**To:** Design
**Subject:** Padlock hasp for sheds, chests and cupboards

Householders and small builders want to lock a shed door, a chest or a cupboard with a padlock they already own. We need a surface-mounted padlock hasp: a hinged strap that closes over a staple. It sells at a middle price, in satin black, and we plan 200,000 sets a year.

**Fit**
- Locked, it takes up at most 90 mm along the boards and 50 mm across, and stands out at most 30 mm.
- Door and frame are level within 1 mm, with a gap of up to 3 mm between them.
- It takes padlock shackles of 5 to 8 mm.
- Buyers use their own 4 mm wood screws or M4 bolts, with pan heads up to 8 mm across and 3.5 mm high. They fit it without a template.
- A set weighs at most 100 g without screws, to stay in our postage band.

**Use**
- One hand opens it without a tool. On level boards the strap swings back at least 160 degrees.
- While it is locked, no screw can be turned and the hinge can't be taken apart without cutting.
- A 400 N pull on the padlock, straight out from the door, leaves no lasting bend. Nor does 400 N along the hasp, as on a sliding door.
- A 400 N heave on a locked swinging door may bend the hasp but must not free it.
- It lives outdoors in rain, from -20 to 60 °C, with a padlock rubbing on it.

**Making**
We are a press and wire shop. The volume pays for dedicated tooling, but pieces must come off it to shape, with no machining afterwards. Sets are put together by hand at bench presses.

---

**What the locked door asks for**

There are three load cases. A pull on the padlock goes into the staple and its plate. A sliding door pulls along the strap, through the hinge. A swinging door bends the strap. I size the first two at 500 N, a quarter above the brief. The third may bend the hasp but not open it.

**Hiding seven screws in 90 mm**

1. **The hinge leaf folds under the strap.** A leaf turned outward would put 25 mm of leaf and 77 mm of strap end to end. That is 102 mm against a limit of 90, with three screws bare. Folded under, the hasp runs from the back of the knuckle to the lip: 3.6 + 77 = 80.6 mm. The shut strap then covers every fixing hole. The set is 102 mm long only before fitting, with the leaf outward.

2. **The strap lies level, 4.2 mm above leaf and plate feet.** The pin axis is 3.6 mm above the boards. The leaf runs into the bottom of its curl and the strap into the top of its own, so the strap's underside is at 5.7 mm. Less 1.5 mm of leaf, that leaves 4.2 mm for 3.5 mm screw heads.

3. **The staple plate is a hat section.** Its rib is 5.7 mm high and carries the strap at that level. Over a flat plate the strap would come to rest on the screw heads, and the staple's rivet heads would need recesses in the door. The rib's hollow takes those heads, 2.5 mm high, and keeps them 1.7 mm off the door. The feet become flat 9.7 mm from the centreline, so an 8 mm screw head fits on each side within a 39 mm width.

4. **The plate starts 3.5 mm beyond the leaf's end.** This spans the 3 mm door gap.

**Strip and wire**

5. **Leaf, strap and plate are 1.5 mm stainless 304.** Plated mild steel would rust where the padlock rubs through. The three pieces weigh about 66 g and the wire pieces 16 g, 82 g in all. In 2 mm strip the three would weigh 66 × 2 / 1.5 = 88 g, and the set 104 g, which is over the limit.

6. **The staple is 6 mm wire, bent to a 12 mm centreline radius.** A loop of 6 mm wide, 1.5 mm strip would see up to 250 × 12 / 2.25 = 1,333 MPa at 500 N. The wire sees at most 250 × 12 / 21.2 = 141 MPa, against a yield of about 230. The loop is 18 mm wide inside and leaves 9.3 mm above the strap. If the door stands 1 mm proud, the strap tilts on the rib's end and takes 18.5 / 28.5 = 0.65 mm of that, so an 8 mm shackle still passes. A loop that left 12.8 mm would let the strap lift 7.8 × 63 / 47 = 10.5 mm over the far screws with a 5 mm shackle, where this one allows 5.8 mm.

7. **The staple is riveted through one round hole and one slot.** Bent legs scatter in pitch, by an estimated 0.5 mm either way. Two round holes could not take that. The 6.2 mm hole locates the staple, and the 7.2 × 6.2 mm slot accepts the far leg. A shoulder above the rib and an 8.5 mm head below it clamp each leg. The shoulders are no wider than the wire, so they pass through the strap's slot.

**A slot that clears the loop on an arc**

8. **The slot is 33.5 × 8 mm, centred 47 mm from the pin.** The staple measures 30 mm over its legs and 31.4 mm over its shoulders. That leaves about 1 mm at each end, also while the strap swings, and 1 mm at each side.

9. **The hinge's play must fit inside that clearance.** With the pin upright, the strap sags at the far leg by 0.21 + (0.12/18.5 + 0.12/39) × 59 = 0.77 mm. Once coated, the slot has 0.96 mm a side.

10. **The lip rises 25 degrees.** Its tip is 9 mm above the door, enough for a fingertip.

**A hinge that can't be punched apart**

11. **The pin is 4 mm hard-drawn wire, with a yield of at least 393 MPa and a 5.6 mm head at each end.** The bores are 4.2 mm, so it can't be driven out either way. The heads are 39.2 mm apart over a 39 mm strap, and don't pinch it.

12. **The leaf has one 18.5 mm knuckle between the strap's two of 10 mm.** At 500 N along the hasp, the leaf's tongue sees 500 × 2.85 / 6.94 + 18 = 223 MPa. The strap's two tongues together see 500 × 2.85 / 7.5 + 17 = 207 MPa. Both are under 230, but not by much.

**Making 200,000 sets**

- **Leaf, strap, staple plate:** progressive dies. They ask for one thickness, bend radii of at least that thickness, and curls with an open seam. The strap's two knuckles are curled at one station so that their bores line up. It is parted from the strip through the notches in its edges. The plate's leg hole and slot are pierced together, after bending, because they lie only 1.6 mm from the rib's bends.
- **Staple:** wire former, with one bend and equal legs long enough to form shoulders and heads.
- **Pin:** cold header for one head. The tail carries the metal for the other.
- **All pieces:** tumbled, then given a black electrocoat of about 20 microns before assembly. The coat keeps stainless from running on bare stainless in the hinge, which would gall. It leaves 0.12 mm of play on the pin.
- **Bought parts:** none. The buyer supplies screws and padlock.

**Putting it together**

1. Clamp the staple by its bow in split jaws and lay the plate over its legs.
2. Upset both legs in one press stroke, forming shoulders and heads.
3. Set the leaf's knuckle between the strap's, push the pin through and spin its tail.
4. Touch in the pin's spun head, the staple's shoulders and any marks of the jaws on its bow. Once the paint is dry, oil the hinge, try the slot over a staple, and bag the set.
5. On site, fold the leaf under and screw it to the frame. Close the strap over the staple to place the plate, swing the strap away and screw the plate down.

**Check against the brief**

- **Size, 90 × 50 × 30 mm:** met, at 80.6 mm long, 41.2 mm over the pin heads and 22.5 mm out.
- **Mass, 100 g:** met as it stands, at about 82 g. That leaves 18 g, or 11 g if the plate must go to 2 mm strip, for the screens that the strap still needs over its screws, so the set has to be weighed again with them.
- **Shackles, 5 to 8 mm:** met. The locked door can rattle, as an 8 mm shackle leaves 1.3 mm free above the strap and a 5 mm one 4.3 mm.
- **Gap and level:** met. The gap may be 3.5 mm. With the door 1 mm low, the strap dips about 0.3 mm over the leaf's screws, which have 0.7 mm.
- **Buyer's screws:** met, with 5 mm holes in the leaf and 4.5 mm in the plate.
- **No template:** to be tested. The strap places the plate, but the buyer has to hold the plate still while swinging the strap away. A staple at the wide end of its scatter leaves only about 0.5 mm at the slot's far end.
- **One hand, 160 degrees:** met. The lip reaches a level frame at about 177 degrees.
- **Nothing undone while locked:** not yet met. All seven holes are covered. The rim of an 8 mm head just shows in each edge notch, but its drive doesn't. With a 5 mm shackle, though, the strap lifts 4.3 × 63 / 47 = 5.8 mm over the far screws. With the 0.7 mm that is always there, their heads have 6.5 mm above them, and a thin offset driver might still reach them. Before release, the strap must screen the screws at its lip end as well as along its sides. It has to be worked out how the screens clear the plate, which is as wide as the strap, and how they leave the lip free for a finger. Then they have to be tried with a 5 mm shackle. The model doesn't have them yet. The hinge does meet this: the pin's 5.6 mm heads can't pass the 4.2 mm bores, nor its 4 mm shank the curls' 0.3 mm seams.
- **400 N on the padlock:** to be tested. At 500 N the worst place is the rib beside the hinge-side leg: 250 × 30 / 8 over a 12.3 mm section gives 203 MPa if the screws hold the feet flat. If the feet can tilt, it could reach twice that, which at 400 N is still 203 × 2 × 0.8 = 325 MPa, over the yield of 230. How firmly the screws hold them has to be worked out first. If they can tilt, the plate must go to 2 mm strip, which brings 183 MPa for about 7 g more.
- **400 N along the hasp:** to be tested. Leaf and strap stay below yield. The pin would see 314 MPa if the load spread evenly over the knuckles. It should see less, because the load gathers at their edges. Still, soft wire yields at about 230, so the pin is made of harder drawn 304 with a yield of at least 314 × 500 / 400 = 393 MPa. Whether its tail then spins without cracking has to be tried.
- **400 N heave on a swinging door:** to be tested. The end of the rib bends the strap 28.5 mm from the pin, so a lasting bend starts near 230 × 14.6 / 28.5 = 118 N. With the slot just beyond, I estimate about 110 N. The brief allows a bend, and 2 mm strip would only raise its start to about 200 N. But the strap is fully yielded at 1.5 × 110 = 165 N, so at 400 N it folds. Whether curls, pin and staple then keep it locked is still to be worked out. If they don't, the strap must be stiffened.
- **Outdoors, -20 to 60 °C:** to be tested. There is no plastic or seal to age. The pin's spun head and the staple's upset heads and shoulders lose their coat and rely on the stainless itself, as touched-in paint may weather off. The same goes for the bow where the jaws mark it.
- **Satin black:** met, except on the pin's spun head and the staple's low shoulders, which lose their coat, and on the staple's bow where the jaws mark it. These must be touched in with satin black paint after assembly, one more step at the bench.
- **Middle price:** not costed. Metal, coat, tooling and bench time have to be priced before release.
- **To shape off the tools, hand assembly:** met. No piece is machined.

design.py (build123d, millimetres) builds the pieces and their assembly, and ends with product, the parts list, where each made piece names the folder of its shop programs. Its other words: bodies: what moves as one, the first standing still; joins: how the copies of a body hold; joints: a tree, each at 0 in the pose drawn; after: joints that move first; holds_by: the pair that keeps a setting, or hand, or load; stops: copies that meet at the end of a range; order: each copy with the way it comes from, and how far; show: about six seconds of the product at work; stands: false if it is held, hung or bolted down; mounted: what a wall, door or bench holds; set: formed after fitting; carries: the load of its use; yearly: how many are made in a year; spec: the ratings, loads, sizes and flows of such a product.

FILE: design.py
"""Safety hasp: a slotted strap hinged to a leaf that folds under it, and a wire staple on a ribbed plate.

Each piece but the pin is built as it is fitted, with x along the hasp, y along the pin and z out of the door.
"""
from math import asin, atan2, cos, degrees, hypot, radians, sin

from build123d import *


# Strip, for leaf, strap and staple plate
T = 1.5
WIDTH = 39
EDGE_R = 0.8  # least corner of a punch

# Hinge
BORE_R = 2.1
PIN_D = 4  # leaves 0.12 of play in the curls once both are coated
KNUCKLE_R = BORE_R + T  # also the pin's height above the mounting face
CURL = 300  # degrees
RELIEF = 5.2  # pin to the edges that face the knuckles
GRIP = WIDTH + 0.2  # between the pin's heads, which leave the strap free
HEAD_D, HEAD_H, HEAD_RIM, HEAD_FILLET = 5.6, 1, 0.5, 0.2

# Leaf
LEAF_L = 25
LEAF_CORNER = 2
LEAF_KNUCKLE = 18.5  # 0.5 mm of end play between the strap's knuckles
SCREW_D = 5  # clears 4 mm wood screws and M4 bolts
LEAF_HOLES = [(11, -13.5), (11, 13.5), (19, 0)]

# Strap
STRAP_L = 77
KNUCKLE_GAP = 19
SLOT_L, SLOT_W = 33.5, 8
STAPLE_X = 47  # pin to the middle of slot and staple
NOTCH_X, NOTCH_MOUTH, NOTCH_ROOT, NOTCH_DEPTH = 17, 11.5, 9, 2.8
LIP_X, TIP_W, TIP_R = 68.5, 25, 1.2
LIP_ANGLE, LIP_R = 25, 5
LIP_L = (STRAP_L - LIP_X - (LIP_R + T) * sin(radians(LIP_ANGLE))) / cos(radians(LIP_ANGLE))
SCALLOP = [(66.5, WIDTH / 2), (70.5, 15), (STRAP_L, TIP_W / 2)]  # side, knee, tip
SCALLOP_R = 16

# Staple plate: a hat section, whose rib carries the shut strap level, above all screw heads
PLATE_L, PLATE_CORNER = 43, 2.5  # ends 3.5 mm short of the folded leaf, for the door's gap
PLATE_X = 50  # pin to the middle of the plate
RIB_TOP = KNUCKLE_R + BORE_R  # above the mounting face
RIB_W, RIB_ANGLE, RIB_R = 9.4, 60, 1.5  # flat top, slope of the walls, inside radius
WALL_L = (RIB_TOP - T - (2 * RIB_R + T) * (1 - cos(radians(RIB_ANGLE)))) / sin(radians(RIB_ANGLE))
FOOT_Y = RIB_W / 2 + (2 * RIB_R + T) * sin(radians(RIB_ANGLE)) + WALL_L * cos(radians(RIB_ANGLE))
PLATE_SCREW_D, PLATE_HOLE_PITCH = 4.5, (26, 30)  # for 4 mm wood screws and M4 bolts
LEG_HOLE_D = 6.2  # the round hole, nearer the hinge, locates the staple
LEG_SLOT_L = LEG_HOLE_D + 1  # the far leg's slot takes up the bent wire's scatter of pitch

# Staple
WIRE_D = 6
LEG_PITCH = 24
STAPLE_H = 22.5  # above the mounting face; the loop takes an 8 mm shackle, with little room for the strap to lift
BOW_Z = STAPLE_H - (LEG_PITCH + WIRE_D) / 2
SHOULDER_L, SHOULDER_H = 8.4, 1.2  # on the rib; no wider than the wire, so that the strap passes it
SHOULDER_PITCH = LEG_PITCH - 1  # the shoulders reach inward, under the bow, to bear past the leg's slot
RIVET_D, RIVET_H, RIVET_FILLET = 8.5, 2.5, 1  # in the rib's hollow

# Angles of the hinge. Before it is fitted, the leaf lies outward with its end on the mounting face.
LEAF_TILT = degrees(asin(KNUCKLE_R / hypot(LEAF_L, BORE_R)) + atan2(BORE_R, LEAF_L))
FOLD = round(180 - LEAF_TILT, 1)  # turns it under the strap, flat on that face
NIP = round(2 * degrees(atan2(BORE_R, LEAF_L)), 1)  # further, until its end meets the strap
BACK = round(2 * degrees(atan2(RELIEF, KNUCKLE_R)), 1)  # past straight, until its tongue meets the strap
OPEN = 177  # on a flat frame the lip meets the wood just beyond this


def make_leaf():
    """Origin: the middle of the pin."""
    with BuildPart() as leaf:
        with BuildSketch(Plane.XY.offset(-KNUCKLE_R)) as plan:
            with Locations((RELIEF, 0)):
                Rectangle(LEAF_L - RELIEF, WIDTH, align=(Align.MIN, Align.CENTER))
            Rectangle(RELIEF, LEAF_KNUCKLE, align=(Align.MIN, Align.CENTER))
            fillet(plan.vertices().group_by(Axis.X)[-1], LEAF_CORNER)
            fillet(plan.vertices().group_by(Axis.X)[1], EDGE_R)
            with Locations(LEAF_HOLES):
                Circle(SCREW_D / 2, mode=Mode.SUBTRACT)
        extrude(amount=T)

        # Knuckle, curled away from the mounting face
        revolve(leaf.faces().sort_by(Axis.X)[0], Axis.Y, CURL)
    return leaf.part


def make_strap():
    """Origin: the middle of the pin."""
    with BuildPart() as strap:
        # Side view: knuckle, flat and finger lip
        with BuildSketch(Plane.XZ):
            with BuildLine():
                curl = CenterArc((0, 0), BORE_R + T / 2, 90, CURL)
                flat = Line(curl @ 0, curl @ 0 + (LIP_X, 0))
                bend = JernArc(flat @ 1, (1, 0), LIP_R + T / 2, LIP_ANGLE)
                PolarLine(bend @ 1, LIP_L, LIP_ANGLE)
            trace(line_width=T)
        extrude(amount=WIDTH / 2, both=True)

        # Edge notches and scalloped corners
        with BuildSketch():
            with BuildLine():
                root = WIDTH / 2 - NOTCH_DEPTH
                notch = FilletPolyline(
                    (NOTCH_X - NOTCH_MOUTH / 2, WIDTH / 2), (NOTCH_X - NOTCH_ROOT / 2, root),
                    (NOTCH_X + NOTCH_ROOT / 2, root), (NOTCH_X + NOTCH_MOUTH / 2, WIDTH / 2), radius=EDGE_R)
                Line(notch @ 0, notch @ 1)
            make_face()
            with BuildLine():
                FilletPolyline(*SCALLOP, radius=SCALLOP_R)
                Polyline(SCALLOP[-1], (STRAP_L, WIDTH / 2), SCALLOP[0])
            make_face()
            mirror(about=Plane.XZ)
            # Room for the leaf's knuckle, and the slot
            RectangleRounded(2 * RELIEF, KNUCKLE_GAP, EDGE_R)
            with Locations((STAPLE_X, 0)):
                SlotOverall(SLOT_L, SLOT_W)
        extrude(amount=STAPLE_H, both=True, mode=Mode.SUBTRACT)

        # Round the corners that the cuts leave along the sides and at the tip
        corners = strap.edges().filter_by(Axis.Z).filter_by_position(Axis.X, RELIEF, LIP_X)
        fillet(corners.group_by(Axis.Y)[0] + corners.group_by(Axis.Y)[-1], EDGE_R)
        tip = strap.faces().filter_by(GeomType.PLANE).sort_by(Axis.X)[-1]
        fillet(tip.edges().sort_by(SortBy.LENGTH)[:2], TIP_R)
    return strap.part


def make_pin():
    """Origin: the middle of the shank, axis z. The upper head is cold headed, the lower one spun."""
    with BuildPart() as pin:
        with BuildSketch(Plane.XZ) as half:
            with BuildLine():
                rim = Polyline((PIN_D / 2, 0), (PIN_D / 2, GRIP / 2), (HEAD_D / 2, GRIP / 2),
                               (HEAD_D / 2, GRIP / 2 + HEAD_RIM))
                dome = TangentArc((0, GRIP / 2 + HEAD_H), rim @ 1, tangent=(1, 0))
                Polyline(dome @ 0, (0, 0), rim @ 0)
            make_face()
            fillet(half.vertices().filter_by_position(Axis.Y, GRIP / 2, GRIP / 2 + HEAD_RIM), HEAD_FILLET)
        revolve(axis=Axis.Z)
        mirror(about=Plane.XY)
    return pin.part


def make_bow(z):
    """The staple's bent wire, with its legs ending at z."""
    with BuildPart() as wire:
        with BuildLine(Plane.XZ) as path:
            leg = Line((-LEG_PITCH / 2, z), (-LEG_PITCH / 2, BOW_Z))
            bow = JernArc(leg @ 1, leg % 1, LEG_PITCH / 2, -180)
            Line(bow @ 1, (LEG_PITCH / 2, z))
        with BuildSketch(Plane.XY.offset(z)):
            with Locations((-LEG_PITCH / 2, 0)):
                Circle(WIRE_D / 2)
        sweep(path=path.wire())
    return wire.part


def make_staple():
    """Origin: on the mounting face, between the legs. Shoulders and rivet heads are upset in the plate."""
    with BuildPart() as staple:
        add(make_bow(RIB_TOP))

        # Each leg: shoulder, shank swollen to the width of its hole, and head
        with BuildSketch(Plane.XY.offset(RIB_TOP)):
            with GridLocations(SHOULDER_PITCH, 0, 2, 1):
                SlotOverall(SHOULDER_L, WIRE_D)
        extrude(amount=SHOULDER_H)
        for z, d, h in ((RIB_TOP, LEG_HOLE_D, T), (RIB_TOP - T, RIVET_D, RIVET_H)):
            with Locations((0, 0, z)), GridLocations(LEG_PITCH, 0, 2, 1):
                Cylinder(d / 2, h, align=(Align.CENTER, Align.CENTER, Align.MAX))
        fillet(staple.edges().group_by(Axis.Z)[0], RIVET_FILLET)
    return staple.part


def make_staple_plate():
    """Origin: the middle of the mounting face."""
    with BuildPart() as plate:
        # End view: top of the rib, wall and foot
        with BuildSketch(Plane.YZ):
            with BuildLine():
                top = Line((0, RIB_TOP - T / 2), (RIB_W / 2, RIB_TOP - T / 2))
                down = JernArc(top @ 1, top % 1, RIB_R + T / 2, -RIB_ANGLE)
                wall = PolarLine(down @ 1, WALL_L, -RIB_ANGLE)
                out = JernArc(wall @ 1, wall % 1, RIB_R + T / 2, RIB_ANGLE)
                Line(out @ 1, (WIDTH / 2, T / 2))
            trace(line_width=T)
            mirror(about=Plane.YZ)
        extrude(amount=PLATE_L / 2, both=True)
        corners = plate.edges().filter_by(Axis.Z).group_by(Axis.Y)
        fillet(corners[0] + corners[-1], PLATE_CORNER)

        with GridLocations(*PLATE_HOLE_PITCH, 2, 2):
            Hole(PLATE_SCREW_D / 2)

        # A hole and a slot for the staple's legs
        with BuildSketch(Pos(STAPLE_X - PLATE_X, 0)):
            with Locations((-LEG_PITCH / 2, 0)):
                Circle(LEG_HOLE_D / 2)
            with Locations((LEG_PITCH / 2, 0)):
                SlotOverall(LEG_SLOT_L, LEG_HOLE_D)
        extrude(amount=RIB_TOP, mode=Mode.SUBTRACT)
    return plate.part


# The door's face is the plane y = 0, and the pin stands upright.
MID_Z = GRIP / 2 + HEAD_H
DOOR = Pos(0, 0, MID_Z) * Rot(90, 0, 0)
PIN_AT = (0, -KNUCKLE_R, MID_Z)

if __name__ == "__main__":
    assembly = Compound(children=[
        DOOR * Pos(0, 0, KNUCKLE_R) * Rot(0, FOLD, 0) * make_leaf(),  # Leaf-1
        DOOR * Pos(0, 0, KNUCKLE_R) * make_strap(),  # Strap-1
        Pos(PIN_AT) * make_pin(),  # Pin-1
        DOOR * Pos(PLATE_X, 0, 0) * make_staple_plate(),  # Staple plate-1
        DOOR * Pos(STAPLE_X, 0, 0) * make_staple(),  # Staple-1
    ])

STAINLESS = {"material": "stainless steel 304", "finish": "black paint"}  # a satin electrocoat
product = {
    "name": "Padlock hasp and staple",
    "yearly": 200000,
    "pieces": {
        "Leaf": {"folder": "leaf", **STAINLESS},
        "Strap": {"folder": "strap", **STAINLESS},
        "Pin": {"folder": "pin", "set": True, **STAINLESS},
        "Staple plate": {"folder": "staple_plate", **STAINLESS},
        "Staple": {"folder": "staple", "set": True, **STAINLESS},
    },
    # Leaf and strap both turn on the pin, which is captive between its heads
    "bodies": {"fixed": ["Staple plate-1", "Staple-1", "Pin-1"], "leaf": ["Leaf-1"], "strap": ["Strap-1"]},
    "joins": [["Staple-1", "Staple plate-1", "stake"]],
    "joints": [
        # The fitter folds the leaf under before screwing it on, so that the shut strap hides its screws
        {"name": "fold", "type": "hinge", "on": "fixed", "moves": "leaf", "at": PIN_AT,
         "axis": [0, 0, -1], "range": [FOLD - 180 - BACK, FOLD + NIP], "holds_by": "hand"},
        # The strap goes past OPEN only where the frame falls away behind the pin, as on a cabinet's corner
        {"name": "swing", "type": "hinge", "on": "fixed", "moves": "strap", "at": PIN_AT,
         "axis": [0, 0, -1], "range": [0, 180 + BACK], "after": {"fold": FOLD}, "holds_by": "hand"},
    ],
    "stops": [
        {"joint": "swing", "at": 0, "between": ["Strap-1", "Staple plate-1"]},
        {"joint": "swing", "at": 180 + BACK, "between": ["Strap-1", "Leaf-1"]},
    ],
    "order": [
        {"group": "staple", "steps": [
            {"put": ["Staple plate-1"]},
            {"put": ["Staple-1"], "from": [0, -1, 0], "travel": 10}]},
        {"group": "hasp", "steps": [
            {"put": ["Leaf-1"]},
            {"put": ["Strap-1"], "from": [0, -1, 0], "travel": 15},
            {"put": ["Pin-1"], "from": [0, 0, 1], "travel": 45}]},
        # On site: the two units aren't joined, and each is screwed to its own board
        {"put": ["@staple"]},
        {"put": ["@hasp"], "from": [0, -1, 0], "travel": 30},
    ],
    "show": [
        {"move": {"fold": FOLD}, "seconds": 1.5},
        {"move": {"swing": OPEN}, "seconds": 2},
        {"move": {"swing": OPEN}, "seconds": 0.5},
        {"move": {"swing": 0}, "seconds": 2},
    ],
    # A pull on the padlock, and a pull on the locked door through strap, pin and leaf.
    # Bent square to the door, the flat strap takes a set from about 110 N. That it stays locked at 400 N is to be tested.
    "carries": [{"on": ["Staple-1"], "newtons": 500, "way": [0, -1, 0]},
                {"on": ["Strap-1"], "newtons": 500, "way": [1, 0, 0]}],
    "stands": False,
    "mounted": ["Leaf-1", "Staple plate-1"],  # by seven wood screws of the fitter's
    "spec": {"size": [102, STAPLE_H, 41], "use": "outdoor", "celsius": [-20, 60]},
}
